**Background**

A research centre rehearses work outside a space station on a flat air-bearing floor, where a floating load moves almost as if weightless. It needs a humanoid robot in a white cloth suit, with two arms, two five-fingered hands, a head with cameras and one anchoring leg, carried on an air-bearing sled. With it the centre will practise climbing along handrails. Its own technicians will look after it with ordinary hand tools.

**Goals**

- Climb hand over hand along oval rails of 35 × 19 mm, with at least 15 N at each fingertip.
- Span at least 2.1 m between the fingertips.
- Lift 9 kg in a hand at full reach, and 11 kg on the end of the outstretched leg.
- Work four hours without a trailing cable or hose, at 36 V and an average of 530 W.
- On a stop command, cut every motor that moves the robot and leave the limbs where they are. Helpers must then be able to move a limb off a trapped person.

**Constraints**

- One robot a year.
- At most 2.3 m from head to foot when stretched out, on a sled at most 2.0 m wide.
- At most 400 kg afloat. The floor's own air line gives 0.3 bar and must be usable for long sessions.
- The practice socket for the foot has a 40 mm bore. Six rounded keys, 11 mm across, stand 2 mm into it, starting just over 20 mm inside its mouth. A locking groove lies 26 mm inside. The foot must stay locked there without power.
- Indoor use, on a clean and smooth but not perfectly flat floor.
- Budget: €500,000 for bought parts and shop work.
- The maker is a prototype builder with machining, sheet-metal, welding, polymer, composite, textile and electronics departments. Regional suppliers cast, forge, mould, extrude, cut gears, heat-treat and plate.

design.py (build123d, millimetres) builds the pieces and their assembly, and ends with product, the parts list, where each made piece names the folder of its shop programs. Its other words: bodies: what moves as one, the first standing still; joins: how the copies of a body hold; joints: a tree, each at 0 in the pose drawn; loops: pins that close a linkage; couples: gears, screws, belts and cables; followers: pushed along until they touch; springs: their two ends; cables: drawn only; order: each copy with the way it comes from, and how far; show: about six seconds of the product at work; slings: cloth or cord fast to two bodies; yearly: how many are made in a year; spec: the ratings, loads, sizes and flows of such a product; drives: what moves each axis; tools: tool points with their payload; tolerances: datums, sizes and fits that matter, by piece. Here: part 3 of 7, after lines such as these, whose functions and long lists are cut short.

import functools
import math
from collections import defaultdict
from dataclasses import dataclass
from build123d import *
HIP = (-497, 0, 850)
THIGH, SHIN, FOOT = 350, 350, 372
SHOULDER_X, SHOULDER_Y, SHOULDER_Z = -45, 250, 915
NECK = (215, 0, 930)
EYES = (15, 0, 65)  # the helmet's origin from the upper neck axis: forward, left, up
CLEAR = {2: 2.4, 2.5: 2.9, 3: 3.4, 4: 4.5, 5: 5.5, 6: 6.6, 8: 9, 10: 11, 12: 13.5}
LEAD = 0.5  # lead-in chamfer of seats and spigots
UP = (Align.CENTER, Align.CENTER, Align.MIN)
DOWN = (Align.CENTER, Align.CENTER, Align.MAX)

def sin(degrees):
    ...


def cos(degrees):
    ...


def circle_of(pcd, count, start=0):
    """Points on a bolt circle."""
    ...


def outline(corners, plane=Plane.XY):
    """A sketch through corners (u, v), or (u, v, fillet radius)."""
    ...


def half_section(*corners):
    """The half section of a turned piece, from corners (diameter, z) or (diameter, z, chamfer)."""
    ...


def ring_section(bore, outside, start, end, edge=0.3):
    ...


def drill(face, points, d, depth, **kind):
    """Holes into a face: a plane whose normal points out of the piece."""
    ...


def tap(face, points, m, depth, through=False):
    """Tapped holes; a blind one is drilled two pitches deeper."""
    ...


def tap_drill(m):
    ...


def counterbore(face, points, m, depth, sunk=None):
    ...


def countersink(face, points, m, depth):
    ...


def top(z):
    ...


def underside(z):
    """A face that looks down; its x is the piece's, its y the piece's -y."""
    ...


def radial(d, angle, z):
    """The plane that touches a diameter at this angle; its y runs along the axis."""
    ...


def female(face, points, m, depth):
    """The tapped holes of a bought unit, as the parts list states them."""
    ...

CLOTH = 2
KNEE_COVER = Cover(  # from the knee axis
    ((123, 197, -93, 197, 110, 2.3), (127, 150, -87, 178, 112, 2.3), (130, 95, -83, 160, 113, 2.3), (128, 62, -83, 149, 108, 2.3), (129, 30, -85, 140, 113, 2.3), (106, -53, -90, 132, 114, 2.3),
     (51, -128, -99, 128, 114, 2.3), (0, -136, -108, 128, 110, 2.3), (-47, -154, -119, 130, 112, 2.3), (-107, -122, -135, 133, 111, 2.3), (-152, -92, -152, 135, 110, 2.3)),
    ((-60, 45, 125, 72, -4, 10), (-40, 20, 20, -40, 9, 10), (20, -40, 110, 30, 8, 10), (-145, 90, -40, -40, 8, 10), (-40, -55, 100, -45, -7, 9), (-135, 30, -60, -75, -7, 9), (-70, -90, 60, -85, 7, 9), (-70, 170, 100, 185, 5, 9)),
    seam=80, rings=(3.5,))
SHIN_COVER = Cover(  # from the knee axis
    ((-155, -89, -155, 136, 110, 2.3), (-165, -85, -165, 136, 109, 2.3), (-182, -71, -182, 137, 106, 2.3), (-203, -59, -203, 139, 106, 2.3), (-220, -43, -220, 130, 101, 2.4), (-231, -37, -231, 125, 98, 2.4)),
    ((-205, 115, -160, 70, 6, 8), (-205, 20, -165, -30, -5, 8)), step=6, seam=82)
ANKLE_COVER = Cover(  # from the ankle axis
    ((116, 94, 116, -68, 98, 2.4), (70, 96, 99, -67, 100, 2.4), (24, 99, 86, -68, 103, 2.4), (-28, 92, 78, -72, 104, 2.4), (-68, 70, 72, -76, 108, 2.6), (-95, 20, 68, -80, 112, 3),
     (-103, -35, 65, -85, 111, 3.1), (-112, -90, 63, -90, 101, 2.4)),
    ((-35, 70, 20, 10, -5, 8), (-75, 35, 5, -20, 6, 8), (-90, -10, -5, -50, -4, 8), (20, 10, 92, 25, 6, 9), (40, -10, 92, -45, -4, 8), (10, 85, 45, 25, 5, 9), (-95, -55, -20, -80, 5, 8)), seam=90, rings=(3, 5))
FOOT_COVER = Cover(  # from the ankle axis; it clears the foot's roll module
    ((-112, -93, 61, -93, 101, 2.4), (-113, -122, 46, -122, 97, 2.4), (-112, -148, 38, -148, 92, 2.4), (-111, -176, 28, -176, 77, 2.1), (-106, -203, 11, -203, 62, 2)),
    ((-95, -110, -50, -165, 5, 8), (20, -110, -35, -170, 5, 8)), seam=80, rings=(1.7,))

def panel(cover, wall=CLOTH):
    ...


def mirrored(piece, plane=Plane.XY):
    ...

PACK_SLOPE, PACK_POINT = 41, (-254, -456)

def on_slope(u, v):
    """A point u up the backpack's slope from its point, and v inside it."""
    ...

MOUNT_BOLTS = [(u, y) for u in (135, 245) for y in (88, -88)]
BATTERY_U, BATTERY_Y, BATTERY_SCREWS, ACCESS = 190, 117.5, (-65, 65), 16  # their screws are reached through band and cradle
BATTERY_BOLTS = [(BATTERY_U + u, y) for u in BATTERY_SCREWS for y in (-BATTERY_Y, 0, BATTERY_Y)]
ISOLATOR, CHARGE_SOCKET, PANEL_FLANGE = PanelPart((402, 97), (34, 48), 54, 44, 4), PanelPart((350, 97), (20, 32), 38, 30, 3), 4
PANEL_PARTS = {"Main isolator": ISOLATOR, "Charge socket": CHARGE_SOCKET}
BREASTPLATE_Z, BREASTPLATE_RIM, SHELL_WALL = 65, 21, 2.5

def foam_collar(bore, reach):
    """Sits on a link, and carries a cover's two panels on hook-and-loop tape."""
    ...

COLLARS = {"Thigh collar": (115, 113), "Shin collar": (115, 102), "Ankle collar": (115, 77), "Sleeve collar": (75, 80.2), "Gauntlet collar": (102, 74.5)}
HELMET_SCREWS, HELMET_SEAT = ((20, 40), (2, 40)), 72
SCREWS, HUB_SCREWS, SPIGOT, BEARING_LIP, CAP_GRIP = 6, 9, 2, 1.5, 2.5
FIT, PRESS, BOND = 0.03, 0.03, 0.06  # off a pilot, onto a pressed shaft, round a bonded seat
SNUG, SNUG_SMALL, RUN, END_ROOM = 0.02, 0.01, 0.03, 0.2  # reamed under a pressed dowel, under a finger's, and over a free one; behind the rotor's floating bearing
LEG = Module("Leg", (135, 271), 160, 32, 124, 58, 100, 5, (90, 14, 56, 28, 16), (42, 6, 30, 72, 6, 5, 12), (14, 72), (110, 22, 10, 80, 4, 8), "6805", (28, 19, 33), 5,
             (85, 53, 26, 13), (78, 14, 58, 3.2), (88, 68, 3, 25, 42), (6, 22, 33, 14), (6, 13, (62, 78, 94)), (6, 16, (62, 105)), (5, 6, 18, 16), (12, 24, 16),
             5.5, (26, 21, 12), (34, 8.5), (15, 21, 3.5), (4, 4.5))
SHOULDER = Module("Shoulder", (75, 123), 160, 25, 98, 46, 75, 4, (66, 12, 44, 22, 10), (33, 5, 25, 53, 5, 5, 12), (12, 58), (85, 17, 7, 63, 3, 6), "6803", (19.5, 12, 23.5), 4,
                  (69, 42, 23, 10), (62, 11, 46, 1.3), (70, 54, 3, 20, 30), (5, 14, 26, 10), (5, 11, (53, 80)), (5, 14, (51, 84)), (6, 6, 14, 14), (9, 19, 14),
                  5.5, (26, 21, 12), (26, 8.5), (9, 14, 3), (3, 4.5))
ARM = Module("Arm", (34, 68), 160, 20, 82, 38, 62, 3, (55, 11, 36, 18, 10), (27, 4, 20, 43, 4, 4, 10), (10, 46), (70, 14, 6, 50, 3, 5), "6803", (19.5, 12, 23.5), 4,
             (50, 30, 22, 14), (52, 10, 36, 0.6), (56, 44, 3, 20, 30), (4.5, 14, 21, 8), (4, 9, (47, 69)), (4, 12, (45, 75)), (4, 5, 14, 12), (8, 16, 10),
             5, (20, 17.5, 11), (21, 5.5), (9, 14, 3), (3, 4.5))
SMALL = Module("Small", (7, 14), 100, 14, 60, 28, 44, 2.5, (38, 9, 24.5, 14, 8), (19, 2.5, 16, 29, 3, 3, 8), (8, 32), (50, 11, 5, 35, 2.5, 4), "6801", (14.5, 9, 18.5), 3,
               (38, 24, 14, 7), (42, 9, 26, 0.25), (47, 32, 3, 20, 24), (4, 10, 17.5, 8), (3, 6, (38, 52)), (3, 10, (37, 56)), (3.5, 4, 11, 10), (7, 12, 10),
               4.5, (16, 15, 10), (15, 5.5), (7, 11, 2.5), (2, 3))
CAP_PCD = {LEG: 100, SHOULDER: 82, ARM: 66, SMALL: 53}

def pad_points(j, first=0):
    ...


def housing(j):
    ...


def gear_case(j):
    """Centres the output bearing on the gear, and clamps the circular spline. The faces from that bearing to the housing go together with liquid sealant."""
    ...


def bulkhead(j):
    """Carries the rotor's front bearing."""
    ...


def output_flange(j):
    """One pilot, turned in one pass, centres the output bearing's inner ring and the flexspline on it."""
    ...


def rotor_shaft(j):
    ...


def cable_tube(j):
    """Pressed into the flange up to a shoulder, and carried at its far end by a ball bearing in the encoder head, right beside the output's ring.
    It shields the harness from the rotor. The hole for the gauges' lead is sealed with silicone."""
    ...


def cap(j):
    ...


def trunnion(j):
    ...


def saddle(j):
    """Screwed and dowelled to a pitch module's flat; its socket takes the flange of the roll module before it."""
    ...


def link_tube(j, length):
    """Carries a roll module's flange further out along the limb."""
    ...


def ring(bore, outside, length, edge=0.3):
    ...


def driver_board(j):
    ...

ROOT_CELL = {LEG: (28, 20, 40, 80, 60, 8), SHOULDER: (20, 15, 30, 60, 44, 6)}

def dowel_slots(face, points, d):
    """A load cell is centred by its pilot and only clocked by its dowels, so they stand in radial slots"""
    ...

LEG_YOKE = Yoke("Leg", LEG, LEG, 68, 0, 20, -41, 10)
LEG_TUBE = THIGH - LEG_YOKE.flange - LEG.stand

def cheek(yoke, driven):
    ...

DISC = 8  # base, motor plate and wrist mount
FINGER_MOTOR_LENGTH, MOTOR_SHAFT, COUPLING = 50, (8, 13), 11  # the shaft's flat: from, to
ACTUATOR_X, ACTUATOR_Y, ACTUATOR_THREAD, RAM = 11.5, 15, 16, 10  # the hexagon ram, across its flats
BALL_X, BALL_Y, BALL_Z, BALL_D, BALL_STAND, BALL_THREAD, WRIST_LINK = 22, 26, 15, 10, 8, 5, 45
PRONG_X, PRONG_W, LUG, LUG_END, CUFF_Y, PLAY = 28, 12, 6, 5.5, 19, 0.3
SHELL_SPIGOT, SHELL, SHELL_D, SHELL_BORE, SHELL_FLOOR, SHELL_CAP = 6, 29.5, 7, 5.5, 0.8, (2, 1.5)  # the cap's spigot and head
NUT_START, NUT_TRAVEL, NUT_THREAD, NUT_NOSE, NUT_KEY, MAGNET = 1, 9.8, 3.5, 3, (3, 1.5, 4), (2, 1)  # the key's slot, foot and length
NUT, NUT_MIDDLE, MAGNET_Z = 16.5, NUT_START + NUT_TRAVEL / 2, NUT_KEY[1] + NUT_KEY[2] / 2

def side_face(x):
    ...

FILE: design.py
def leadscrew_nut():
    """Its key carries the magnet that the sensor reads."""
    d, (slot, foot, length), crest = SHELL_BORE - 2 * RUN, NUT_KEY, SHELL_D / 2 - 0.05
    with BuildPart() as part:
        revolve(half_section((3.05, 0), (d, 0, 0.3), (d, NUT, 0.3), (3, NUT), (3, NUT - NUT_NOSE), (3.05, NUT - NUT_NOSE)), Axis.Z)
        with Locations((0, crest, foot)):
            Box(slot - 0.1, 1.4, length, align=(Align.CENTER, Align.MAX, Align.MIN))
        drill(Plane.ZX.offset(crest), [(MAGNET_Z, 0)], MAGNET[0] + 0.05, MAGNET[1])
    return part.part


def tendon_stud():
    """Spliced onto a tendon, and screwed into a nut's nose; z = 0 is its slotted end."""
    with BuildPart() as part:
        revolve(half_section((0, -NUT_NOSE), (3, -NUT_NOSE, 0.3), (3, 0), (0, 0)), Axis.Z)
        with Locations((1.3, 0, 0), (-1.3, 0, 0)):
            Box(1, 0.5, 0.6, align=DOWN, mode=Mode.SUBTRACT)
    return part.part


def finger_motor():
    with BuildPart() as part:
        revolve(half_section((0, -FINGER_MOTOR_LENGTH), (13, -FINGER_MOTOR_LENGTH, 0.5), (13, 0), (6, 0), (6, 7), (3.05, 7), (3.05, -8), (0, -8)), Axis.Z)
    return part.part


def finger_motor_shaft():
    with BuildPart() as part:
        revolve(half_section((0, -7.9), (3, -7.9), (3, MOTOR_SHAFT[1]), (0, MOTOR_SHAFT[1])), Axis.Z)
        with Locations((1.5, 0, MOTOR_SHAFT[0])):
            Box(0.8, 3, MOTOR_SHAFT[1], align=UP, mode=Mode.SUBTRACT)
    return part.part


ACTUATOR, ACTUATOR_D, ACTUATOR_NOSE, ACTUATOR_ROD, ACTUATOR_BORE = 66, 22, 32, 103, 11.55
SLIDER_FACE, STUD_THREAD = BALL_X - BALL_STAND - ACTUATOR_X, 7


def wrist_actuator():
    with BuildPart() as part:
        revolve(half_section((0, -ACTUATOR), (ACTUATOR_D, -ACTUATOR, 0.5), (ACTUATOR_D, 0), (ACTUATOR_THREAD, 0), (ACTUATOR_THREAD, DISC), (13.5, DISC), (13.5, ACTUATOR_NOSE),
                             (ACTUATOR_BORE, ACTUATOR_NOSE), (ACTUATOR_BORE, 1 - ACTUATOR), (0, 1 - ACTUATOR)), Axis.Z)
    return part.part


def wrist_slider():
    """The ram turns freely in its actuator until it is in the guide. Its origin is on its axis, level with the hole for the ball stud."""
    with BuildPart() as part:
        with BuildSketch(top(LUG_END)):
            RegularPolygon(RAM / 2 - RUN, 6, major_radius=False, rotation=90)
        extrude(amount=-ACTUATOR_ROD - LUG_END)
        with Locations((SLIDER_FACE, 0, 0)):
            Box(RAM, 2 * RAM, 2 * LUG_END, align=(Align.MIN, Align.CENTER, Align.CENTER), mode=Mode.SUBTRACT)
        drill(side_face(SLIDER_FACE), [(0, 0)], BALL_THREAD, SLIDER_FACE + RAM / 2)
    return part.part


def ball_stud():
    with BuildPart() as part:
        Sphere(BALL_D / 2)
        revolve(half_section((0, 0), (BALL_THREAD, 0), (BALL_THREAD, 2.5 - BALL_STAND), (8, 1.2 - BALL_STAND), (8, -BALL_STAND), (BALL_THREAD, -BALL_STAND),
                             (BALL_THREAD, -BALL_STAND - STUD_THREAD), (0, -BALL_STAND - STUD_THREAD)), Axis.Z)
    return part.part


def wrist_link():
    """x along the link; the balls' studs lie along z."""
    with BuildPart() as part:
        with BuildSketch():
            with Locations((0, 0), (WRIST_LINK, 0)):
                Circle(6.8)
            with Locations((WRIST_LINK / 2, 0)):
                Rectangle(WRIST_LINK, 4.5)
        extrude(amount=1.8, both=True)
        with Locations((0, 0), (WRIST_LINK, 0)):
            Sphere(BALL_D / 2 + 0.03, mode=Mode.SUBTRACT)
    return part.part


def block(length, width, height, edge=1):
    with BuildPart() as part:
        Box(length, width, height, align=UP)
        chamfer(part.faces().sort_by(Axis.Z)[-1].edges(), edge)
    return part.part


# ================================================================ trunk, head and foot
# The skeleton, seen from the left and measured from the shoulder axis
PLATE, THIN_PLATE, NECK_PLATE, WAIST_PLATE = 12, 6, 10, 15
SPINE_Y = 67.5  # the side plates' outer faces
EDGE_Y = SPINE_Y - PLATE / 2
SPINE_FRONT = HIP[0] + LEG.stand + LEG.z["end"] + ROOT_CELL[LEG][0] + WAIST_PLATE - SHOULDER_X
SPINE_REAR = NECK[0] - SMALL.stand - SMALL.z["end"] - NECK_PLATE - SHOULDER_X
SPINE_TOP = BREASTPLATE_Z + BREASTPLATE_RIM - THIN_PLATE
HIP_UP, NECK_UP = HIP[2] - SHOULDER_Z, NECK[2] - SHOULDER_Z
WAIST_SCREWS, NECK_SCREWS, CHEST_SCREWS, BACK_SCREWS = (-85, -30, 30, 85), (-40, 40), (-160, 60), (165, 280, 400)
BACK_PLATE = (70, 440, 128)  # from, to, half width
ISOLATOR_LOOP, ISOLATOR_STUDS = 120, (-8, 8)  # how far inside the slope its two leads pass the side plate; its terminals
BATTERY = (270, 96, 130)
CONVERTER, CONVERTER_AT, CONVERTER_SCREWS = (110, 150, 55), (-126, -20), ((-40, 0), (40, 0))
COMPUTER, COMPUTER_X, COMPUTER_SCREWS = (230, 170, 75), -45, ((-90, 97), (90, -97), (90, 97), (-90, -97))

SOCKET_BORE, SOCKET_BARREL, SOCKET_FLANGE, SOCKET_PCD, SOCKET_WALL = SHOULDER.outside + 4, 110, 136, 124, 8
SOCKET_SINK = SPINE_Y - SHOULDER_Y + SHOULDER.stand + SHOULDER.z["end"] + ROOT_CELL[SHOULDER][0]  # of the shoulder's load cell, behind the plate's face


def edge_face(origin, normal):
    """A face along the edge of a plate that lies in XY; its x runs along the edge, its y through the plate."""
    return Plane((*origin, 0), x_dir=(-normal[1], normal[0], 0), z_dir=(*normal, 0))


def make_side_plate():
    inside = CLOTH + PLATE
    corner = (SPINE_FRONT - PACK_POINT[0] + inside * sin(PACK_SLOPE)) / cos(PACK_SLOPE)
    with BuildPart() as part:
        extrude(outline([(*on_slope(corner, inside), 4), (*on_slope(425, inside), 20), (SPINE_REAR, -65, 20), (SPINE_REAR, SPINE_TOP, 4), (SPINE_FRONT, SPINE_TOP, 4)]), PLATE)
        extrude(outline([(-150, -290, 14), (30, -140, 14), (-150, -140, 14)]), PLATE, mode=Mode.SUBTRACT)
        drill(top(PLATE), [(0, 0)], SOCKET_BARREL + 1, PLATE)
        tap(top(PLATE), circle_of(SOCKET_PCD, SCREWS), 6, PLATE, through=True)
        drill(top(PLATE), [(CONVERTER_AT[0] + x, CONVERTER_AT[1] + y) for x, y in CONVERTER_SCREWS], CLEAR[5], PLATE)
        drill(top(PLATE), [(70, -40)], 24, PLATE)
        drill(top(PLATE), [on_slope(ISOLATOR.at[0], ISOLATOR_LOOP)], 34, PLATE)
        tap(edge_face((SPINE_FRONT, HIP_UP), (-1, 0)), [(v, PLATE / 2) for v in WAIST_SCREWS], 6, 17)
        tap(edge_face((SPINE_REAR, NECK_UP), (1, 0)), [(v, PLATE / 2) for v in NECK_SCREWS], 6, 12)
        tap(edge_face((0, SPINE_TOP), (0, 1)), [(-x, PLATE / 2) for x in CHEST_SCREWS], 6, 12)
        tap(edge_face(on_slope(0, inside), (sin(PACK_SLOPE), -cos(PACK_SLOPE))), [(u, PLATE / 2) for u in BACK_SCREWS], 6, 15)
    return part.part

def make_shoulder_socket():
    """Sunk through a side plate, it carries the arm by its load cell; z = 0 lies on the plate."""
    floor, (*_, pcd, m) = -SOCKET_SINK, ROOT_CELL[SHOULDER]
    with BuildPart() as part:
        revolve(half_section((14, floor - SOCKET_WALL, LEAD), (SOCKET_BARREL, floor - SOCKET_WALL, 1), (SOCKET_BARREL, 0), (SOCKET_FLANGE, 0, LEAD), (SOCKET_FLANGE, SOCKET_WALL, 1),
                             (SOCKET_BORE, SOCKET_WALL, 1), (SOCKET_BORE, floor), (14, floor, LEAD)), Axis.Z)
        drill(top(SOCKET_WALL), circle_of(SOCKET_PCD, SCREWS), CLEAR[6], SOCKET_WALL)
        drill(top(floor), circle_of(pcd, SCREWS), CLEAR[m], SOCKET_WALL)
    return part.part


def across(stations):
    """Screws into the edges of both side plates."""
    return [(s, side * EDGE_Y) for s in stations for side in (1, -1)]


def make_waist_plate():
    """x is the robot's depth, y its width."""
    with BuildPart() as part:
        with BuildSketch():
            RectangleRounded(200, 2 * SPINE_Y + 10, 8)
        extrude(amount=WAIST_PLATE)
        drill(top(WAIST_PLATE), [(0, 0)], 20, WAIST_PLATE)
        drill(top(WAIST_PLATE), circle_of(ROOT_CELL[LEG][4], SCREWS), CLEAR[8], WAIST_PLATE)
        countersink(underside(0), across(WAIST_SCREWS), 6, WAIST_PLATE)
    return part.part


def make_neck_plate():
    with BuildPart() as part:
        with BuildSketch():
            RectangleRounded(104, 2 * SPINE_Y + 10, 8)
        extrude(amount=NECK_PLATE)
        drill(top(NECK_PLATE), [(0, 0)], 12, NECK_PLATE)
        drill(top(NECK_PLATE), circle_of(CAP_PCD[SMALL], SCREWS), CLEAR[SMALL.m], NECK_PLATE)
        drill(top(NECK_PLATE), across(NECK_SCREWS), CLEAR[6], NECK_PLATE)
    return part.part


def make_chest_plate():
    with BuildPart() as part:
        extrude(outline([(-190, -135, 15), (105, -135, 15), (105, 135, 15), (-190, 135, 15)]), THIN_PLATE)
        countersink(top(THIN_PLATE), across(CHEST_SCREWS), 6, THIN_PLATE)
        tap(top(THIN_PLATE), [(COMPUTER_X + x, y) for x, y in COMPUTER_SCREWS], 5, THIN_PLATE, through=True)
        drill(top(THIN_PLATE), [(COMPUTER_X, 0)], 30, THIN_PLATE)
    return part.part


def make_back_plate():
    start, end, half = BACK_PLATE
    with BuildPart() as part:
        extrude(outline([(start, -half, 10), (end, -half, 10), (end, half, 10), (start, half, 10)]), PLATE)
        countersink(underside(0), across(BACK_SCREWS) + BATTERY_BOLTS, 6, PLATE)
        countersink(underside(0), [(POWER_U + u, y) for u, y in POWER_HOLES], 6, PLATE)
        tap(top(PLATE), MOUNT_BOLTS, 10, PLATE, through=True)
        for panel_part in PANEL_PARTS.values():
            face = Plane(Pos(*panel_part.at)).offset(PLATE)
            drill(face, [(0, 0)], panel_part.barrel[0] + 1, PLATE)
            tap(face, panel_screws(panel_part), panel_part.m, PLATE, through=True)
    return part.part


def panel_screws(panel_part):
    return circle_of(panel_part.pcd, 4, 45)


def panel_body(panel_part):
    """Inside BuildPart: z = 0 lies on the plate, and z points out of the robot."""
    (d, length), flange = panel_part.barrel, panel_part.flange
    revolve(half_section((0, -length), (d, -length, 1), (d, 0), (flange, 0), (flange, PANEL_FLANGE, 0.3), (0, PANEL_FLANGE)), Axis.Z)
    drill(top(PANEL_FLANGE), panel_screws(panel_part), CLEAR[panel_part.m], PANEL_FLANGE)


def main_isolator():
    """Its knob is drawn fast, at "on"."""
    with BuildPart() as part:
        panel_body(ISOLATOR)
        with Locations((0, 0, PANEL_FLANGE)):
            Cylinder(15, 6, align=UP)
        with BuildSketch(top(PANEL_FLANGE + 6)):
            SlotOverall(40, 10)
        extrude(amount=14)
    return part.part


def charge_socket():
    """With its dust cap on."""
    with BuildPart() as part:
        panel_body(CHARGE_SOCKET)
        with Locations((0, 0, PANEL_FLANGE)):
            Cylinder(11, 8, align=UP)
    return part.part


def unit(size, holes=(), m=5, depth=12, edge=3):
    """A bought box, with tapped holes in its underside."""
    with BuildPart() as part:
        Box(*size, align=UP)
        fillet(part.edges().filter_by(Axis.Z), edge)
        chamfer(part.faces().sort_by(Axis.Z)[-1].edges(), edge / 2)
        if holes:
            drill(underside(0), [(x, -y) for x, y in holes], m, depth)
    return part.part


def unit_threads(holes, m=5, depth=12):
    return female(underside(0), [(x, -y) for x, y in holes], m, depth)


def computer():
    with BuildPart() as part:
        add(unit(COMPUTER))
        Box(COMPUTER[0] - 20, COMPUTER[1] + 40, 4, align=UP)
        drill(top(4), COMPUTER_SCREWS, CLEAR[5], 4)
    return part.part


BATTERY_HOLES = [(u, 0) for u in BATTERY_SCREWS]
POWER_UNIT, POWER_U, POWER_HOLES = (90, 100, 70), 385, ((0, -25), (0, 25))

# The head's frame, in the helmet's coordinates.
BRACKET, BRACKET_R, BRACKET_TOP, EARS = 3, 3, 48, (-7, 29)
BRACKET_Z = SMALL.flat - EYES[2]
CAMERA_Y, CAMERA_X, CAMERA_HOLES = 32, 26, ((-14, 0), (14, 0))


def bracket_holes():
    return [(u - EYES[0], row) for u, row in pad_points(SMALL, SMALL.centre)] + [(CAMERA_X + x, side * CAMERA_Y) for x, _ in CAMERA_HOLES for side in (1, -1)]


def make_camera_frame():
    """Carries the cameras and the helmet on the neck's upper module; z = 0 is its underside."""
    high, outer = BRACKET_TOP - BRACKET_Z, HELMET_SEAT
    inner = outer - BRACKET
    with BuildPart() as part:
        extrude(outline([(-outer, high), (-outer, 0, BRACKET + BRACKET_R), (outer, 0, BRACKET + BRACKET_R), (outer, high), (inner, high), (inner, BRACKET, BRACKET_R),
                         (-inner, BRACKET, BRACKET_R), (-inner, high)], Plane.YZ.offset(EARS[0])), EARS[1] - EARS[0], dir=(1, 0, 0))
        extrude(outline([(-35, -56, 6), (52, -56, 6), (52, 56, 6), (-35, 56, 6)]), BRACKET)
        drill(top(BRACKET), bracket_holes(), CLEAR[3], BRACKET)
        with BuildSketch():
            with Locations((-EYES[0], SMALL.centre - 4)):
                RectangleRounded(28, 10, 2)  # clears the module's cap
        extrude(amount=BRACKET, mode=Mode.SUBTRACT)
        for side in (1, -1):
            tap(radial(2 * outer, 90 * side, -BRACKET_Z), [(-side * x, z) for x, z in HELMET_SCREWS], 3, BRACKET, through=True)
    return part.part


def camera():
    with BuildPart() as part:
        add(unit((48, 42, 58), CAMERA_HOLES, 3, 7))
        with Locations(Plane.YZ.offset(24) * Pos(0, 40)):
            Cylinder(16, 22, align=UP)
        drill(Plane.YZ.offset(46), [(0, 40)], 26, 3)
    return part.part


# The foot, along its axis from the roll module's flange. Dowels carry the roll's 271 N m across each face: 4.3 kN on each at the neck, 5.2 kN at the probe.
FOOT_NECK, FOOT_DOME, FOOT_CELL, FOOT_COLLAR = 12, 21.5, 18, 42
CELL_HUB, CELL_RIM, CELL_STEP = 52, 54, 1  # the dome bears on the load cell's hub only, the collar on its rim only
FOOT_PCD, COLLAR_PCD, PROBE_PCD, FOOT_DOWEL = 42, 64, 26, 6
PROBE_D, PROBE_SEAT, COLLAR_WEB, COLLAR_GRIP, LATCH_Z = 40, 10, 12, 20, 26
FLUTES, FLUTE_D, FLUTE_DEPTH, FLUTE_END = 6, 11, 2, 20  # the socket's keys take the roll's torque in them: 2.4 kN each, on 2 x 29 mm
# Two pins lock the probe in the socket's groove. A cam between them holds them out on its round land; when the actuator draws it back, springs pull them in.
CAM_D, CAM_ANGLE, CAM_TIP, CAM_STROKE, CAM_FOOT, CAM_BORE = 8, 30, 1, 8, -1, 36
LATCH_D, LATCH_PROUD, LATCH_BORE, LATCH_FLAT, LATCH_FLANGE = 6, 3.2, 10, 2, 4  # across; out of the probe; its flange's bore; the flat on its inner end; from there to the spring
LATCH_BUSH, BUSH_SEAT, LATCH_SPRING = (12, 5), 14, (8.5, 0.5)  # across, long; from the axis; outside, wire
LATCH_STROKE = (CAM_STROKE - LATCH_FLAT) * math.tan(math.radians(CAM_ANGLE))
RELEASE, RELEASE_THREAD, RELEASE_ROD = (12, 24), 10, (5, 4, 6)  # the actuator's case; its nose; its rod, with the thread and length of its stud
PROBE = FOOT - LEG_YOKE.flange - FOOT_NECK - FOOT_DOME - FOOT_CELL - FOOT_COLLAR
NECK_BOLTS, NECK_DOWELS = circle_of(FOOT_PCD, SCREWS, 30), circle_of(FOOT_PCD, 3)
COLLAR_BOLTS, COLLAR_DOWELS = circle_of(COLLAR_PCD, SCREWS), circle_of(COLLAR_PCD, 2, 90)
PROBE_BOLTS, PROBE_DOWELS = circle_of(PROBE_PCD, 4, 45), circle_of(PROBE_PCD, 4)


def make_foot_neck():
    with BuildPart() as part:
        revolve(half_section((LEG.flange[3], 0, LEAD), (LEG.flange[0], 0, LEAD), (LEG.flange[0], 6, LEAD), (58, 6), (58, FOOT_NECK, LEAD), (LEG.flange[3], FOOT_NECK, LEAD)), Axis.Z)
        drill(top(6), circle_of(LEG.flange_screws[3], SCREWS, 30), CLEAR[6], 6)
        tap(top(FOOT_NECK), NECK_BOLTS, 6, FOOT_NECK, through=True)
        drill(top(FOOT_NECK), NECK_DOWELS, FOOT_DOWEL + RUN, FOOT_NECK)
    return part.part


def make_foot_dome():
    pilot, seat = LEG.flange[3] - FIT, FOOT_DOME - CELL_STEP
    with BuildPart() as part:
        with BuildSketch(Plane.XZ):
            with BuildLine():
                Polyline((42, 15), (42, FOOT_DOME - LEAD), (42 - LEAD, FOOT_DOME), (CELL_HUB / 2, FOOT_DOME), (CELL_HUB / 2, seat), (8, seat), (8, -3), (pilot / 2 - LEAD, -3), (pilot / 2, LEAD - 3), (pilot / 2, 0), (29, 0))
                RadiusArc((29, 0), (42, 15), -16)
            make_face()
        revolve(axis=Axis.Z)
        drill(top(seat), NECK_BOLTS, CLEAR[6], seat)
        drill(top(seat), NECK_DOWELS, FOOT_DOWEL - SNUG, seat)
    return part.part


def ankle_cell():
    """z = 0 is the dome's rim."""
    hub = FOOT_CELL - 2 * CELL_STEP
    with BuildPart() as part:
        revolve(half_section((16, -CELL_STEP), (CELL_HUB - FIT, -CELL_STEP, 0.3), (CELL_HUB - FIT, CELL_STEP), (74, CELL_STEP, 1), (74, FOOT_CELL, 1), (CELL_RIM, FOOT_CELL, 0.3), (CELL_RIM, hub), (16, hub)), Axis.Z)
        counterbore(top(hub), NECK_BOLTS, 6, FOOT_CELL, 6.5)
        extrude(dowel_slots(top(-CELL_STEP), NECK_DOWELS, FOOT_DOWEL), 7 + CELL_STEP, mode=Mode.SUBTRACT)
        drill(top(FOOT_CELL), COLLAR_BOLTS, 6, 12)
        extrude(dowel_slots(top(FOOT_CELL), COLLAR_DOWELS, FOOT_DOWEL), -8, mode=Mode.SUBTRACT)
    return part.part


def make_foot_collar():
    seat, core = FOOT_COLLAR - PROBE_SEAT, tap_drill(RELEASE_THREAD)
    with BuildPart() as part:
        revolve(half_section((48, -CELL_STEP), (CELL_RIM - FIT, -CELL_STEP, 0.3), (CELL_RIM - FIT, 0), (88, 0, 3), (88, FOOT_COLLAR, 3), (PROBE_D, FOOT_COLLAR, LEAD), (PROBE_D, seat), (core, seat),
                             (core, seat - COLLAR_WEB), (48, seat - COLLAR_WEB)), Axis.Z)
        counterbore(top(FOOT_COLLAR), COLLAR_BOLTS, 6, FOOT_COLLAR, FOOT_COLLAR - COLLAR_GRIP)
        tap(top(seat), [(0, 0)], RELEASE_THREAD, COLLAR_WEB, through=True)
        drill(top(seat), PROBE_BOLTS, CLEAR[8], COLLAR_WEB)
        drill(top(seat), PROBE_DOWELS, FOOT_DOWEL + RUN, COLLAR_WEB)
        drill(underside(0), COLLAR_DOWELS, FOOT_DOWEL - SNUG, 11)
    return part.part


def make_foot_probe():
    with BuildPart() as part:
        revolve(half_section((0, -PROBE_SEAT), (PROBE_D - FIT, -PROBE_SEAT, LEAD), (PROBE_D - FIT, PROBE - 19), (5, PROBE), (0, PROBE)), Axis.Z)
        with BuildSketch(top(FLUTE_END)):
            with PolarLocations((PROBE_D + FLUTE_D) / 2 - FLUTE_DEPTH, FLUTES):
                Circle(FLUTE_D / 2)
        extrude(amount=PROBE, mode=Mode.SUBTRACT)
        tap(underside(-PROBE_SEAT), PROBE_BOLTS, 8, 16)
        drill(underside(-PROBE_SEAT), PROBE_DOWELS, FOOT_DOWEL - SNUG, 11)
        drill(underside(-PROBE_SEAT), [(0, 0)], CAM_D + 0.1, PROBE_SEAT + CAM_BORE)
        for angle in (90, 270):
            drill(radial(PROBE_D, angle, LATCH_Z), [(0, 0)], LATCH_BUSH[0], PROBE_D / 2 - BUSH_SEAT)
        drill(radial(PROBE_D, 90, LATCH_Z), [(0, 0)], LATCH_BORE, PROBE_D)
    return part.part


def make_latch_cam():
    """Screwed on the actuator's rod; z = 0 lies on the rod's shoulder."""
    land = LATCH_Z + LATCH_FLAT / 2 - CAM_FOOT
    with BuildPart() as part:
        revolve(half_section((0, 0), (CAM_D, 0, LEAD), (CAM_D, land), (CAM_TIP, tip := land + (CAM_D - CAM_TIP) / 2 / math.tan(math.radians(CAM_ANGLE))), (0, tip)), Axis.Z)
        tap(underside(0), [(0, 0)], RELEASE_ROD[1], RELEASE_ROD[2] + 1.5)
    return part.part


def make_latch_pin():
    """z = 0 lies on the cam's land. Its flank is square, so that a pull on the probe doesn't push it in."""
    flange, end = LATCH_BORE - 0.2, (PROBE_D - CAM_D) / 2 + LATCH_PROUD
    with BuildPart() as part:
        revolve(half_section((0, 0), (LATCH_FLAT, 0), (flange, (flange - LATCH_FLAT) / 2 * math.tan(math.radians(CAM_ANGLE))), (flange, LATCH_FLANGE), (LATCH_D - 0.05, LATCH_FLANGE),
                             (LATCH_D - 0.05, end, LEAD), (0, end)), Axis.Z)
        fillet(part.edges().filter_by(GeomType.CIRCLE).filter_by_position(Axis.Z, LATCH_FLANGE - 0.1, LATCH_FLANGE + 0.1).sort_by(SortBy.RADIUS)[0], LEAD)
    return part.part


def make_latch_bush():
    """Pressed in behind its pin; it guides that and seats the spring."""
    with BuildPart() as part:
        revolve(ring_section(LATCH_D, LATCH_BUSH[0] + PRESS, 0, LATCH_BUSH[1]), Axis.Z)
    return part.part


def latch_spring():
    outside, wire = LATCH_SPRING
    return ring(outside - 2 * wire, outside, BUSH_SEAT - CAM_D / 2 - LATCH_FLANGE, 0.1)


def latch_actuator():
    """z = 0 lies on the collar's web; its end has flats for a spanner."""
    (d, length), nose, bore = RELEASE, COLLAR_WEB - 1, RELEASE_ROD[0] + 0.05
    with BuildPart() as part:
        revolve(half_section((0, -length), (d, -length, LEAD), (d, 0), (RELEASE_THREAD, 0), (RELEASE_THREAD, nose, LEAD), (bore, nose), (bore, -4), (0, -4)), Axis.Z)
        with Locations(*[(side * d / 2, 0, -length) for side in (1, -1)]):
            Box(2, d, 5, align=UP, mode=Mode.SUBTRACT)
    return part.part


def latch_rod():
    """z = 0 is its shoulder."""
    d, m, stud = RELEASE_ROD
    with BuildPart() as part:
        revolve(half_section((0, -16), (d, -16), (d, 0), (m, 0), (m, stud, 0.4), (0, stud)), Axis.Z)
    return part.part


def washer(bore, outside, thick):
    return ring(bore, outside, thick, 0.1)


# ================================================================ sled
PIVOT_R, BEAM_IN, BEAM_LENGTH = 620, 322, 1110  # the pivots' circle; from the middle to a beam's back
BEAM, RAIL, RAIL_LENGTH, FRAME_Z, GUSSET, DECK = (40, 70, 8), (30, 40, 8), 830, 150, 12, 8  # flange, height, wall
FRAME_TOP = FRAME_Z + BEAM[1]
RAIL_IN, RAIL_TOP = BEAM_IN + 3, FRAME_TOP + RAIL[1]
BOLT_LINE, CORNER_BOLTS, CLEVIS_BOLTS = BEAM_IN + 22, (455, 525), (440, 505)
OUTRIGGER, OUTRIGGER_BASE, POST_R = 695, 225, 615
PAD, PAD_T, GALLERY, ORIFICE, GROOVE, STUDS = 280, 24.6, 90, 0.8, (4, 0.4), 540
PAD_CLAMPS = ((-128, 128), (128, -128))  # two screws hold the pad on the mill's table while it is grooved
PAD_TURNS = {(240, -1): -4.5, (240, 1): -9.5, (120, 1): -29.5, (120, -1): -5, (0, -1): -38, (0, 1): 25}  # the pads swivel on their studs
ROCKER_T, ROCKER_Z, ROCKER_TIP, ROCKER_MIDDLE, CLEVIS_D, CLEVIS_SPIGOT = 25, 50, 22, 53, 64, 25
CRADLE_X, CRADLE_TOP, CRADLE_FLAT, CRADLE_SLOPE, CRADLE_BAR, CRADLE_T, CRADLE_Y = -53, 625, 35, 52, 65, 15, 172
CRADLE_Z = RAIL_TOP + PLATE
CRADLE_SPAN = CRADLE_FLAT + (CRADLE_TOP - CRADLE_Z) / math.tan(math.radians(CRADLE_SLOPE))
CRADLE_FOOT = CRADLE_BAR / sin(CRADLE_SLOPE)
FOOT_BOLTS = (CRADLE_SPAN - 36, CRADLE_SPAN - 66)  # from the cradle's middle
MOUNT_PLATE, MOUNT_SCREWS = (100, 285), (130, 190, 250)  # up the backpack's slope
STRAP, STRAP_SCREWS, STRAP_IN = (176, 26, 5), (-70, -35, 0, 35, 70), 34  # doubles each side under the mount plate, so far from its edge
SHELF, SHELF_SCREWS, RADIO, RADIO_S = (150, 410), (175, 385), (160, 220, 34), 320  # down the cradle's other slope
RADIO_HOLES = ((-65, -95), (65, -95), (65, 95), (-65, 95))
AIR_UNIT, AIR_UNIT_X, AIR_HOLES = (270, 260, 270), -47, ((-70, -90), (70, -90), (70, 90), (-70, 90))
DECK_X, STRAP_AT = (-140, 40), 245
RAIL_SCREWS, RAIL_ACCESS = (175, 345), 12  # along each rail; a key reaches them through its upper flange
WEB_PLATE, WEB_PLATE_AT, WEB_SCREWS = (46, 44, 6), 272, (-11, 11)
WHITE_BOX, WHITE_BOX_AT, WHITE_BOX_LEAN, WHITE_BOX_SCREWS = (166, 190, 28), (-45, 375), -6, ((-70, 0), (70, 20))


def rail_station(x):
    """How far from its middle a slanted side's bolt line crosses this x."""
    return (x - BOLT_LINE * cos(60)) / sin(60)


DECK_BOLTS = (DECK_X[0] + 30, DECK_X[1] - 30)
HEAD_FOOT_X = CRADLE_X + FOOT_BOLTS[0]


def slanted_y(x):
    return (BOLT_LINE - x * cos(60)) / sin(60)


def both_ways(stations):
    return [side * s for s in stations for side in (1, -1)]


def channel(size, start, end):
    """Inside BuildPart: along x, its back on y = 0 and its flanges toward +y."""
    flange, height, wall = size
    extrude(outline([(0, -height / 2), (flange, -height / 2), (flange, wall - height / 2), (wall, wall - height / 2), (wall, height / 2 - wall), (flange, height / 2 - wall),
                     (flange, height / 2), (0, height / 2)], Plane.YZ.offset(start)), end - start, dir=(1, 0, 0))


def make_frame_beam():
    y, half = BOLT_LINE - BEAM_IN, BEAM[1] / 2
    with BuildPart() as part:
        channel(BEAM, -BEAM_LENGTH / 2, BEAM_LENGTH / 2)
        tap(top(half), [(x, y) for x in both_ways(CORNER_BOLTS)], 8, BEAM[2], through=True)
        tap(underside(-half), [(x, -y) for x in both_ways((*CLEVIS_BOLTS, *map(rail_station, DECK_BOLTS)))], 8, BEAM[2], through=True)
        tap(top(half), [(x, y) for x in both_ways(RAIL_SCREWS)], 6, BEAM[2], through=True)
        tap(Plane.XZ, [(WEB_PLATE_AT, z) for z in WEB_SCREWS], 6, BEAM[2], through=True)
    return part.part


def make_frame_rail():
    y, half = BOLT_LINE - RAIL_IN, RAIL[1] / 2
    with BuildPart() as part:
        channel(RAIL, -RAIL_LENGTH / 2, RAIL_LENGTH / 2)
        tap(top(half), [(x, y) for x in both_ways([rail_station(HEAD_FOOT_X)])], 8, RAIL[2], through=True)
        drill(top(half), [(x, y) for x in both_ways(RAIL_SCREWS)], RAIL_ACCESS, RAIL[2])
        drill(underside(-half), [(x, -y) for x in both_ways(RAIL_SCREWS)], CLEAR[6], RAIL[2])
    return part.part


def make_web_plate():
    """Doubles the near beam's web beside the strap."""
    with BuildPart() as part:
        with BuildSketch():
            RectangleRounded(*WEB_PLATE[:2], 3)
        extrude(amount=WEB_PLATE[2])
        drill(top(WEB_PLATE[2]), [(0, z) for z in WEB_SCREWS], CLEAR[6], WEB_PLATE[2])
    return part.part


def corner_point(station, out):
    """A point on the side at +60 degrees, seen from the pivot on the x axis."""
    return out * cos(60) + station * sin(60) - PIVOT_R, out * sin(60) - station * cos(60)


def corner_bolts(stations):
    return [(x, side * y) for x, y in (corner_point(s, BOLT_LINE) for s in stations) for side in (1, -1)]


def corner_plate(bolts):
    """Inside BuildPart: joins two sides of the frame."""
    outer = BEAM_IN + BEAM[0] + 2
    half = [(*corner_point(575, outer), 8), (*corner_point(RAIL_LENGTH / 2 + 5, outer), 4), (*corner_point(RAIL_LENGTH / 2 + 5, BEAM_IN - 15), 4)]
    extrude(outline(half + [(x, -y, r) for x, y, r in half[::-1]]), GUSSET)
    countersink(top(GUSSET), corner_bolts(bolts), 8, GUSSET)


def make_corner_plate():
    with BuildPart() as part:
        corner_plate(CORNER_BOLTS)
        tap(top(GUSSET), [(0, 0)], 12, GUSSET, through=True)
    return part.part


def make_clevis_plate():
    """Under the frame; the clevis is welded into it, square to the sled's radius."""
    with BuildPart() as part:
        corner_plate(CLEVIS_BOLTS)
        drill(top(GUSSET), [(0, 0)], CLEVIS_SPIGOT + 0.4, GUSSET)
    return part.part


def lifting_ring():
    """Folded down on its plate."""
    with BuildPart() as part:
        revolve(half_section((0, -GUSSET), (12, -GUSSET, 1), (12, 0), (24, 0), (24, 10, 2), (0, 10)), Axis.Z)
        with Locations((-18, 0, 5)):
            Torus(26, 4)
    return part.part


def make_rocker_clevis():
    """z = 0 is the rocker's underside."""
    high = FRAME_Z - GUSSET - ROCKER_Z
    with BuildPart() as part:
        revolve(half_section((0, 10), (CLEVIS_D, 10, 2), (CLEVIS_D, high - 18, 2), (50, high - 18), (50, high, LEAD), (CLEVIS_SPIGOT, high), (CLEVIS_SPIGOT, high + 10, 1), (0, high + 10)), Axis.Z)
        with Locations((0, 0, ROCKER_MIDDLE + 3)):
            Box(2 * CLEVIS_D, ROCKER_T + 0.6, high, align=DOWN, mode=Mode.SUBTRACT)
        tap(Plane.ZX.offset(CLEVIS_D / 2), [(30, 0)], 12, (CLEVIS_D - ROCKER_T) / 2, through=True)
        drill(Plane.XZ.offset(CLEVIS_D / 2), [(0, 30)], CLEAR[12], (CLEVIS_D - ROCKER_T) / 2)
        drill(Plane.XZ.offset(CLEVIS_D / 2), [(0, 30)], 19, 7)
    return part.part


def make_rocker_beam():
    tip = STUDS / 2 + 15
    with BuildPart() as part:
        extrude(outline([(-tip, 0, 3), (tip, 0, 3), (tip, ROCKER_TIP, 3), (tip - 32, ROCKER_TIP), (35, ROCKER_MIDDLE), (-35, ROCKER_MIDDLE), (32 - tip, ROCKER_TIP), (-tip, ROCKER_TIP, 3)]), ROCKER_T)
        drill(top(ROCKER_T), [(0, 30)], 12.2, ROCKER_T)
        drill(edge_face((0, ROCKER_TIP), (0, 1)), [(x, ROCKER_T / 2) for x in both_ways([STUDS / 2])], 12.5, ROCKER_TIP)
    return part.part


def pad_ports():
    return [radial(PAD, angle, PAD_T / 2).location * Pos(u, 0, 0) for angle in (0, 90, 180, 270) for u in (GALLERY, -GALLERY)]


def make_air_pad():
    """Four crossing galleries feed four orifices. A groove joins them in the ground underside, so that the whole square inside it bears their pressure."""
    with BuildPart() as part:
        with BuildSketch():
            RectangleRounded(PAD, PAD, 4)
        extrude(amount=PAD_T)
        for port in pad_ports():
            drill(Plane(port), [(0, 0)], tap_drill(14), PAD / 2 + 1)
            tap(Plane(port), [(0, 0)], 14, 13)
        with BuildSketch():
            RectangleRounded(2 * GALLERY + GROOVE[0], 2 * GALLERY + GROOVE[0], 10 + GROOVE[0])
            RectangleRounded(2 * GALLERY - GROOVE[0], 2 * GALLERY - GROOVE[0], 10, mode=Mode.SUBTRACT)
        extrude(amount=GROOVE[1], mode=Mode.SUBTRACT)
        drill(underside(0), circle_of(2 * GALLERY, 4), ORIFICE, (PAD_T - tap_drill(14)) / 2 + 1)
        tap(top(PAD_T), [(0, 0)], 12, 15)
        drill(top(PAD_T), PAD_CLAMPS, CLEAR[6], PAD_T)
    return part.part


def port_plug(barb=0):
    with BuildPart() as part:
        Cylinder(7, 9, align=DOWN)
        with BuildSketch():
            RegularPolygon(8.5, 6, major_radius=False)
        extrude(amount=6)
        if barb:
            Cylinder(5, barb, align=UP)
        drill(top(barb or 6), [(0, 0)], 7, barb + 9 if barb else 4)
    return part.part


def swivel_stud():
    with BuildPart() as part:
        revolve(half_section((0, -12), (12, -12, 1), (12, 0), (38, 0), (38, 3), (20, 12), (14, 12), (14, 17), (12, 17), (12, 70, 2), (0, 70)), Axis.Z)
    return part.part


# The outrigger, in the frame of the near side: x along it, y outward from the sled's middle.
OUTRIGGER_FOOT = BEAM_IN + BEAM[0]
OUTRIGGER_ANGLE = math.degrees(math.atan2(OUTRIGGER - OUTRIGGER_FOOT, OUTRIGGER_BASE))
OUTRIGGER_BAR, OUTRIGGER_PLATE = (45, 50, 4), 10
OUTRIGGER_LENGTH, OUTRIGGER_SCREWS = 270, (20, 55, 220, 255)  # along each bar; they hold plates and bars together for welding


def outrigger_bar_frame(side):
    """x from the frame toward the tip, 28 inside the plate's edge."""
    angle = OUTRIGGER_ANGLE
    return Pos(-side * OUTRIGGER_BASE, OUTRIGGER_FOOT, 0) * Rot(0, 0, 90 - side * (90 - angle)) * Pos(50, -side * 28, 0)


def outrigger_screws():
    return [tuple((outrigger_bar_frame(side) * Pos(x, 0)).position)[:2] for side in (1, -1) for x in OUTRIGGER_SCREWS]


def make_outrigger_plate():
    inset = 56 / cos(OUTRIGGER_ANGLE)
    window = (OUTRIGGER - inset - OUTRIGGER_FOOT - 50) / math.tan(math.radians(OUTRIGGER_ANGLE))
    with BuildPart() as part:
        extrude(outline([(-OUTRIGGER_BASE, OUTRIGGER_FOOT), (OUTRIGGER_BASE, OUTRIGGER_FOOT), (0, OUTRIGGER, 8)]), OUTRIGGER_PLATE)
        extrude(outline([(-window, OUTRIGGER_FOOT + 50, 6), (window, OUTRIGGER_FOOT + 50, 6), (0, OUTRIGGER - inset, 6)]), OUTRIGGER_PLATE, mode=Mode.SUBTRACT)
        drill(top(OUTRIGGER_PLATE), [(0, POST_R)], 12.5, OUTRIGGER_PLATE)
        drill(top(OUTRIGGER_PLATE), outrigger_screws(), CLEAR[5], OUTRIGGER_PLATE)
    return part.part


def make_outrigger_bar():
    width, height, wall = OUTRIGGER_BAR
    with BuildPart() as part:
        with BuildSketch(Plane.YZ):
            RectangleRounded(width, height, 5)
            RectangleRounded(width - 2 * wall, height - 2 * wall, 1, mode=Mode.SUBTRACT)
        extrude(amount=OUTRIGGER_LENGTH)
        for face in (top(height / 2), underside(-height / 2)):
            tap(face, [(x, 0) for x in OUTRIGGER_SCREWS], 5, wall, through=True)
    return part.part


def make_docking_post():
    """z = 0 is its shoulder."""
    with BuildPart() as part:
        revolve(half_section((0, 8), (12, 8, 1), (12, 0), (45, 0, 1), (45, -82, 1), (35, -82), (35, -103, 2), (0, -103)), Axis.Z)
    return part.part


def pack_edge(u):
    """A point of the cradle's edge under the mount plate, from the cradle's middle and the floor."""
    x, z = on_slope(u, -PLATE)
    return x + SHOULDER_X - CRADLE_X, z + SHOULDER_Z


def strap_frame():
    """On the cradle side's face z = 0."""
    return Pos(*pack_edge(sum(MOUNT_PLATE) / 2 - 12)) * Rot(0, 0, PACK_SLOPE) * Pos(0, -STRAP_IN)


def make_cradle_strap():
    with BuildPart() as part:
        with BuildSketch():
            RectangleRounded(*STRAP[:2], 4)
        extrude(amount=STRAP[2])
        drill(top(STRAP[2]), [(x, 0) for x in STRAP_SCREWS], CLEAR[8], STRAP[2])
    return part.part


def make_cradle_side():
    inner = CRADLE_SPAN - CRADLE_FOOT
    low, high = pack_edge(MOUNT_PLATE[0] + 5), pack_edge(MOUNT_PLATE[1] - 5)
    notch = low[1] - 40
    with BuildPart() as part:
        extrude(outline([(-CRADLE_SPAN, CRADLE_Z), (-inner, CRADLE_Z), (0, CRADLE_Z + inner * math.tan(math.radians(CRADLE_SLOPE)), 25), (inner, CRADLE_Z), (CRADLE_SPAN, CRADLE_Z),
                         (CRADLE_FLAT, CRADLE_TOP, 15), (*high, 4), (*low, 4), (-CRADLE_FLAT - (CRADLE_TOP - notch) / math.tan(math.radians(CRADLE_SLOPE)), notch, 8)]), CRADLE_T)
        tap(edge_face((0, CRADLE_Z), (0, -1)), [(x, CRADLE_T / 2) for x in both_ways(FOOT_BOLTS)], 8, 15)
        tap(edge_face(pack_edge(0), (-sin(PACK_SLOPE), cos(PACK_SLOPE))), [(-u, CRADLE_T / 2) for u in MOUNT_SCREWS], 8, 15)
        tap(edge_face((CRADLE_FLAT, CRADLE_TOP), (sin(CRADLE_SLOPE), cos(CRADLE_SLOPE))), [(-s, CRADLE_T / 2) for s in SHELF_SCREWS], 8, 16)
        tap(Plane(strap_frame()).offset(CRADLE_T), [(x, 0) for x in STRAP_SCREWS], 8, CRADLE_T, through=True)
    return part.part


def foot_bolts(end):
    return [(CRADLE_X + end * x, y) for x in FOOT_BOLTS for y in both_ways([CRADLE_Y])]


FOOT_FIXINGS = {-1: [(-BOLT_LINE, y) for y in both_ways([rail_station(HEAD_FOOT_X)])], 1: [(HEAD_FOOT_X, y) for y in both_ways([slanted_y(HEAD_FOOT_X)])]}


def cradle_foot(end):
    """Lies across the rails, under the cradle's feet at the leg's end (-1) or the head's (1)."""
    x0, x1 = sorted(CRADLE_X + end * x for x in (CRADLE_SPAN + 10, CRADLE_SPAN - CRADLE_FOOT - 10))
    half = max(CRADLE_Y, FOOT_FIXINGS[end][0][1]) + 35
    with BuildPart() as part:
        extrude(outline([(x0, -half, 6), (x1, -half, 6), (x1, half, 6), (x0, half, 6)]), PLATE)
        countersink(underside(0), foot_bolts(end), 8, PLATE)
        drill(top(PLATE), FOOT_FIXINGS[end], CLEAR[8], PLATE)
    return part.part


def slope_plate(span, thick):
    """Inside BuildPart: a plate across the cradle's two sides."""
    half = CRADLE_Y + CRADLE_T / 2 + 4
    extrude(outline([(span[0], -half, 6), (span[1], -half, 6), (span[1], half, 6), (span[0], half, 6)]), thick)


def on_sides(stations):
    return [(s, y) for s in stations for y in both_ways([CRADLE_Y])]


def make_mount_plate():
    with BuildPart() as part:
        slope_plate(MOUNT_PLATE, PLATE)
        countersink(top(PLATE), on_sides(MOUNT_SCREWS), 8, PLATE)
        drill(top(PLATE), MOUNT_BOLTS, CLEAR[10], PLATE)
        drill(top(PLATE), BATTERY_BOLTS, ACCESS, PLATE)
    return part.part


def make_radio_shelf():
    with BuildPart() as part:
        slope_plate(SHELF, THIN_PLATE)
        drill(top(THIN_PLATE), on_sides(SHELF_SCREWS), CLEAR[8], THIN_PLATE)
        drill(top(THIN_PLATE), [(RADIO_S + x, y) for x, y in RADIO_HOLES], CLEAR[6], THIN_PLATE)
    return part.part


def deck_bolts():
    return [(x, y) for x in DECK_BOLTS for y in both_ways([slanted_y(x)])]


def make_deck():
    """Under the frame; carries the air supply."""
    with BuildPart() as part:
        extrude(outline([(x, side * (slanted_y(x) + 19), 6) for x, side in ((DECK_X[0], -1), (DECK_X[1], -1), (DECK_X[1], 1), (DECK_X[0], 1))]), DECK)
        countersink(underside(0), deck_bolts(), 8, DECK)
        drill(top(DECK), [(AIR_UNIT_X + x, y) for x, y in AIR_HOLES], CLEAR[8], DECK)
        drill(top(DECK), [(AIR_UNIT_X, 0)], 100, DECK)
        drill(top(DECK), [tuple((Rot(0, 0, 210) * Pos(STRAP_AT, BEAM_IN - 5)).position)[:2]], 12, DECK)
    return part.part


WHITE_BOX_FACE = Plane((WHITE_BOX_AT[0] - AIR_UNIT_X, -AIR_UNIT[1] / 2, WHITE_BOX_AT[1] - FRAME_Z), x_dir=(cos(WHITE_BOX_LEAN), 0, sin(WHITE_BOX_LEAN)), z_dir=(0, -1, 0))
LEDGE, LEDGE_Y, LEDGE_SCREWS, KNOB_Y = (210, 34, 3), -88, ((-72, 0), (72, 0)), 85
BOX_TAB, BOX_LATCH = (128, 40, 2), (-54, 82, 6)  # the lid's tab; its latch, and that one's thread


def air_unit():
    with BuildPart() as part:
        add(unit(AIR_UNIT, AIR_HOLES, 8, 16, 6))
        drill(WHITE_BOX_FACE, WHITE_BOX_SCREWS, 4, 10)
    return part.part


def white_box():
    with BuildPart() as part:
        add(unit(WHITE_BOX))
        with BuildSketch(top(WHITE_BOX[2] - 5)):  # the lid's seam
            Rectangle(WHITE_BOX[0] + 2, WHITE_BOX[1] + 2)
            RectangleRounded(WHITE_BOX[0] - 2, WHITE_BOX[1] - 2, 2, mode=Mode.SUBTRACT)
        extrude(amount=-1.5, mode=Mode.SUBTRACT)
        with BuildSketch(top(WHITE_BOX[2])):
            with Locations((0, WHITE_BOX[1] / 2 - BOX_TAB[1] / 2 + 2)):
                RectangleRounded(BOX_TAB[0] + 4, BOX_TAB[1] + 4, 4)
                RectangleRounded(*BOX_TAB[:2], 2, mode=Mode.SUBTRACT)
        extrude(amount=-BOX_TAB[2], mode=Mode.SUBTRACT)
        with BuildSketch(top(WHITE_BOX[2])):
            with Locations((-5, -61)):
                RectangleRounded(136, 12, 3)
        extrude(amount=-1, mode=Mode.SUBTRACT)
        drill(top(WHITE_BOX[2]), [BOX_LATCH[:2]], BOX_LATCH[2], 10)
        drill(top(WHITE_BOX[2]), [(-BOX_LATCH[0], BOX_LATCH[1])], 6, 3)
        counterbore(top(WHITE_BOX[2]), WHITE_BOX_SCREWS, 4, WHITE_BOX[2], 5)
        drill(top(WHITE_BOX[2]), [(x, LEDGE_Y) for x, _ in LEDGE_SCREWS], 4, 10)
        drill(top(WHITE_BOX[2]), [(-10, KNOB_Y)], 8, 12)
    return part.part


def box_latch():
    """A brass turn latch with its wing."""
    with BuildPart() as part:
        revolve(half_section((0, -8), (BOX_LATCH[2], -8), (BOX_LATCH[2], 0), (18, 0), (18, 3), (0, 3)), Axis.Z)
        with BuildSketch(top(3)):
            with Locations((0, 19)):
                RectangleRounded(20, 60, 4)
            with Locations((0, 33)):
                SlotOverall(16, 9, rotation=90, mode=Mode.SUBTRACT)
        extrude(amount=2.5)
    return part.part


def make_ledge():
    with BuildPart() as part:
        with BuildSketch():
            RectangleRounded(*LEDGE[:2], 3)
        extrude(amount=LEDGE[2])
        drill(top(LEDGE[2]), LEDGE_SCREWS, CLEAR[4], LEDGE[2])
    return part.part


def ball_knob():
    with BuildPart() as part:
        revolve(half_section((0, -10), (8, -10), (8, 0), (20, 0), (20, 30), (0, 30)), Axis.Z)
        with Locations((0, 0, 46)):
            Sphere(30)
    return part.part


AERIAL_Y, STOP_BOX = -78, (180, 230, 44)


def radio():
    with BuildPart() as part:
        add(unit(RADIO))
        drill(top(RADIO[2]), RADIO_HOLES, CLEAR[6], RADIO[2])
        drill(Plane.YZ.offset(-RADIO[0] / 2 + 10), [(AERIAL_Y, RADIO[2] / 2)], 6, 10)
        with Locations(*[Plane.XZ.offset(RADIO[1] / 2) * Pos(x, RADIO[2] / 2) for x in (-45, 0, 45)]):
            Cylinder(10, 8, align=UP)
        with Locations(*[Plane.XZ.offset(RADIO[1] / 2) * Pos(x, RADIO[2] / 2 + z) for x in (-22.5, 22.5, -66, 66) for z in (7, -7)]):  # knobs
            Cylinder(4, 6, align=UP)
    return part.part

def stop_box():
    with BuildPart() as part:
        add(unit(STOP_BOX, RADIO_HOLES, 6, 12, 8))
        with BuildSketch(top(9)):  # the lid's seam
            Rectangle(STOP_BOX[0] + 2, STOP_BOX[1] + 2)
            RectangleRounded(STOP_BOX[0] - 2, STOP_BOX[1] - 2, 7, mode=Mode.SUBTRACT)
        extrude(amount=-1.5, mode=Mode.SUBTRACT)
        with Locations(Plane.ZY.offset(STOP_BOX[0] / 2) * Pos(25, -20)):  # the socket of its aerial, and its cap
            Cylinder(11, 5, align=UP)
            Cylinder(7, 16, align=UP)
        with Locations((-5, -70, STOP_BOX[2])):
            Cylinder(11, 30, align=UP)
        with Locations((-5, -70, 74)):
            Cylinder(16, 10, align=UP)
        with Locations((62, -70, STOP_BOX[2])):  # the brakes' release button, in its guard
            Cylinder(18, 8, align=UP)
        drill(top(52), [(62, -70)], 26, 4)
    return part.part


def aerial():
    with BuildPart() as part:
        revolve(half_section((0, -8), (6, -8), (6, 0), (13, 0), (13, 45), (9, 60), (6, 245, 1), (0, 245)), Axis.Z)
    return part.part


# ================================================================ the pieces of each family
def make_leg_housing():
    return housing(LEG)


def make_leg_gear_case():
    return gear_case(LEG)


def make_leg_bulkhead():
    return bulkhead(LEG)


def make_leg_rotor_shaft():
    return rotor_shaft(LEG)


def make_leg_output_flange():
    return output_flange(LEG)


def make_leg_cable_tube():
    return cable_tube(LEG)


def make_leg_driver_board():
    return driver_board(LEG)


def make_leg_cap():
    return cap(LEG)


def make_leg_trunnion():
    return trunnion(LEG)


def make_leg_saddle():
    return saddle(LEG)


def make_leg_drive_cheek():
    return cheek(LEG_YOKE, driven=True)


def make_leg_idler_cheek():
    return cheek(LEG_YOKE, driven=False)


def make_thigh_collar():
    return foam_collar(*COLLARS["Thigh collar"])


def make_shin_collar():
    return foam_collar(*COLLARS["Shin collar"])


def make_ankle_collar():
    return foam_collar(*COLLARS["Ankle collar"])


def make_leg_tube():
    return link_tube(LEG, LEG_TUBE)


def make_shin_cover_left():
    return panel(SHIN_COVER)


def make_shin_cover_right():
    return mirrored(panel(SHIN_COVER))


def make_ankle_cover_left():
    return panel(ANKLE_COVER)


def make_ankle_cover_right():
    return mirrored(panel(ANKLE_COVER))


def make_knee_cover_left():
    return panel(KNEE_COVER)


def make_knee_cover_right():
    return mirrored(panel(KNEE_COVER))


def make_foot_cover_left():
    return panel(FOOT_COVER)


def make_foot_cover_right():
    return mirrored(panel(FOOT_COVER))


def make_shoulder_housing():
    return housing(SHOULDER)


def make_shoulder_gear_case():
    return gear_case(SHOULDER)


def make_shoulder_bulkhead():
    return bulkhead(SHOULDER)


def make_shoulder_rotor_shaft():
    return rotor_shaft(SHOULDER)


def make_shoulder_output_flange():
    return output_flange(SHOULDER)


def make_shoulder_cable_tube():
    return cable_tube(SHOULDER)


def make_shoulder_driver_board():
    return driver_board(SHOULDER)


def make_shoulder_cap():
    return cap(SHOULDER)


def make_shoulder_trunnion():
    return trunnion(SHOULDER)


def make_shoulder_saddle():
    return saddle(SHOULDER)


def make_arm_housing():
    return housing(ARM)


def make_arm_gear_case():
    return gear_case(ARM)


def make_arm_bulkhead():
    return bulkhead(ARM)


def make_arm_rotor_shaft():
    return rotor_shaft(ARM)


def make_arm_output_flange():
    return output_flange(ARM)


def make_arm_cable_tube():
    return cable_tube(ARM)


def make_arm_driver_board():
    return driver_board(ARM)


def make_arm_cap():
    return cap(ARM)
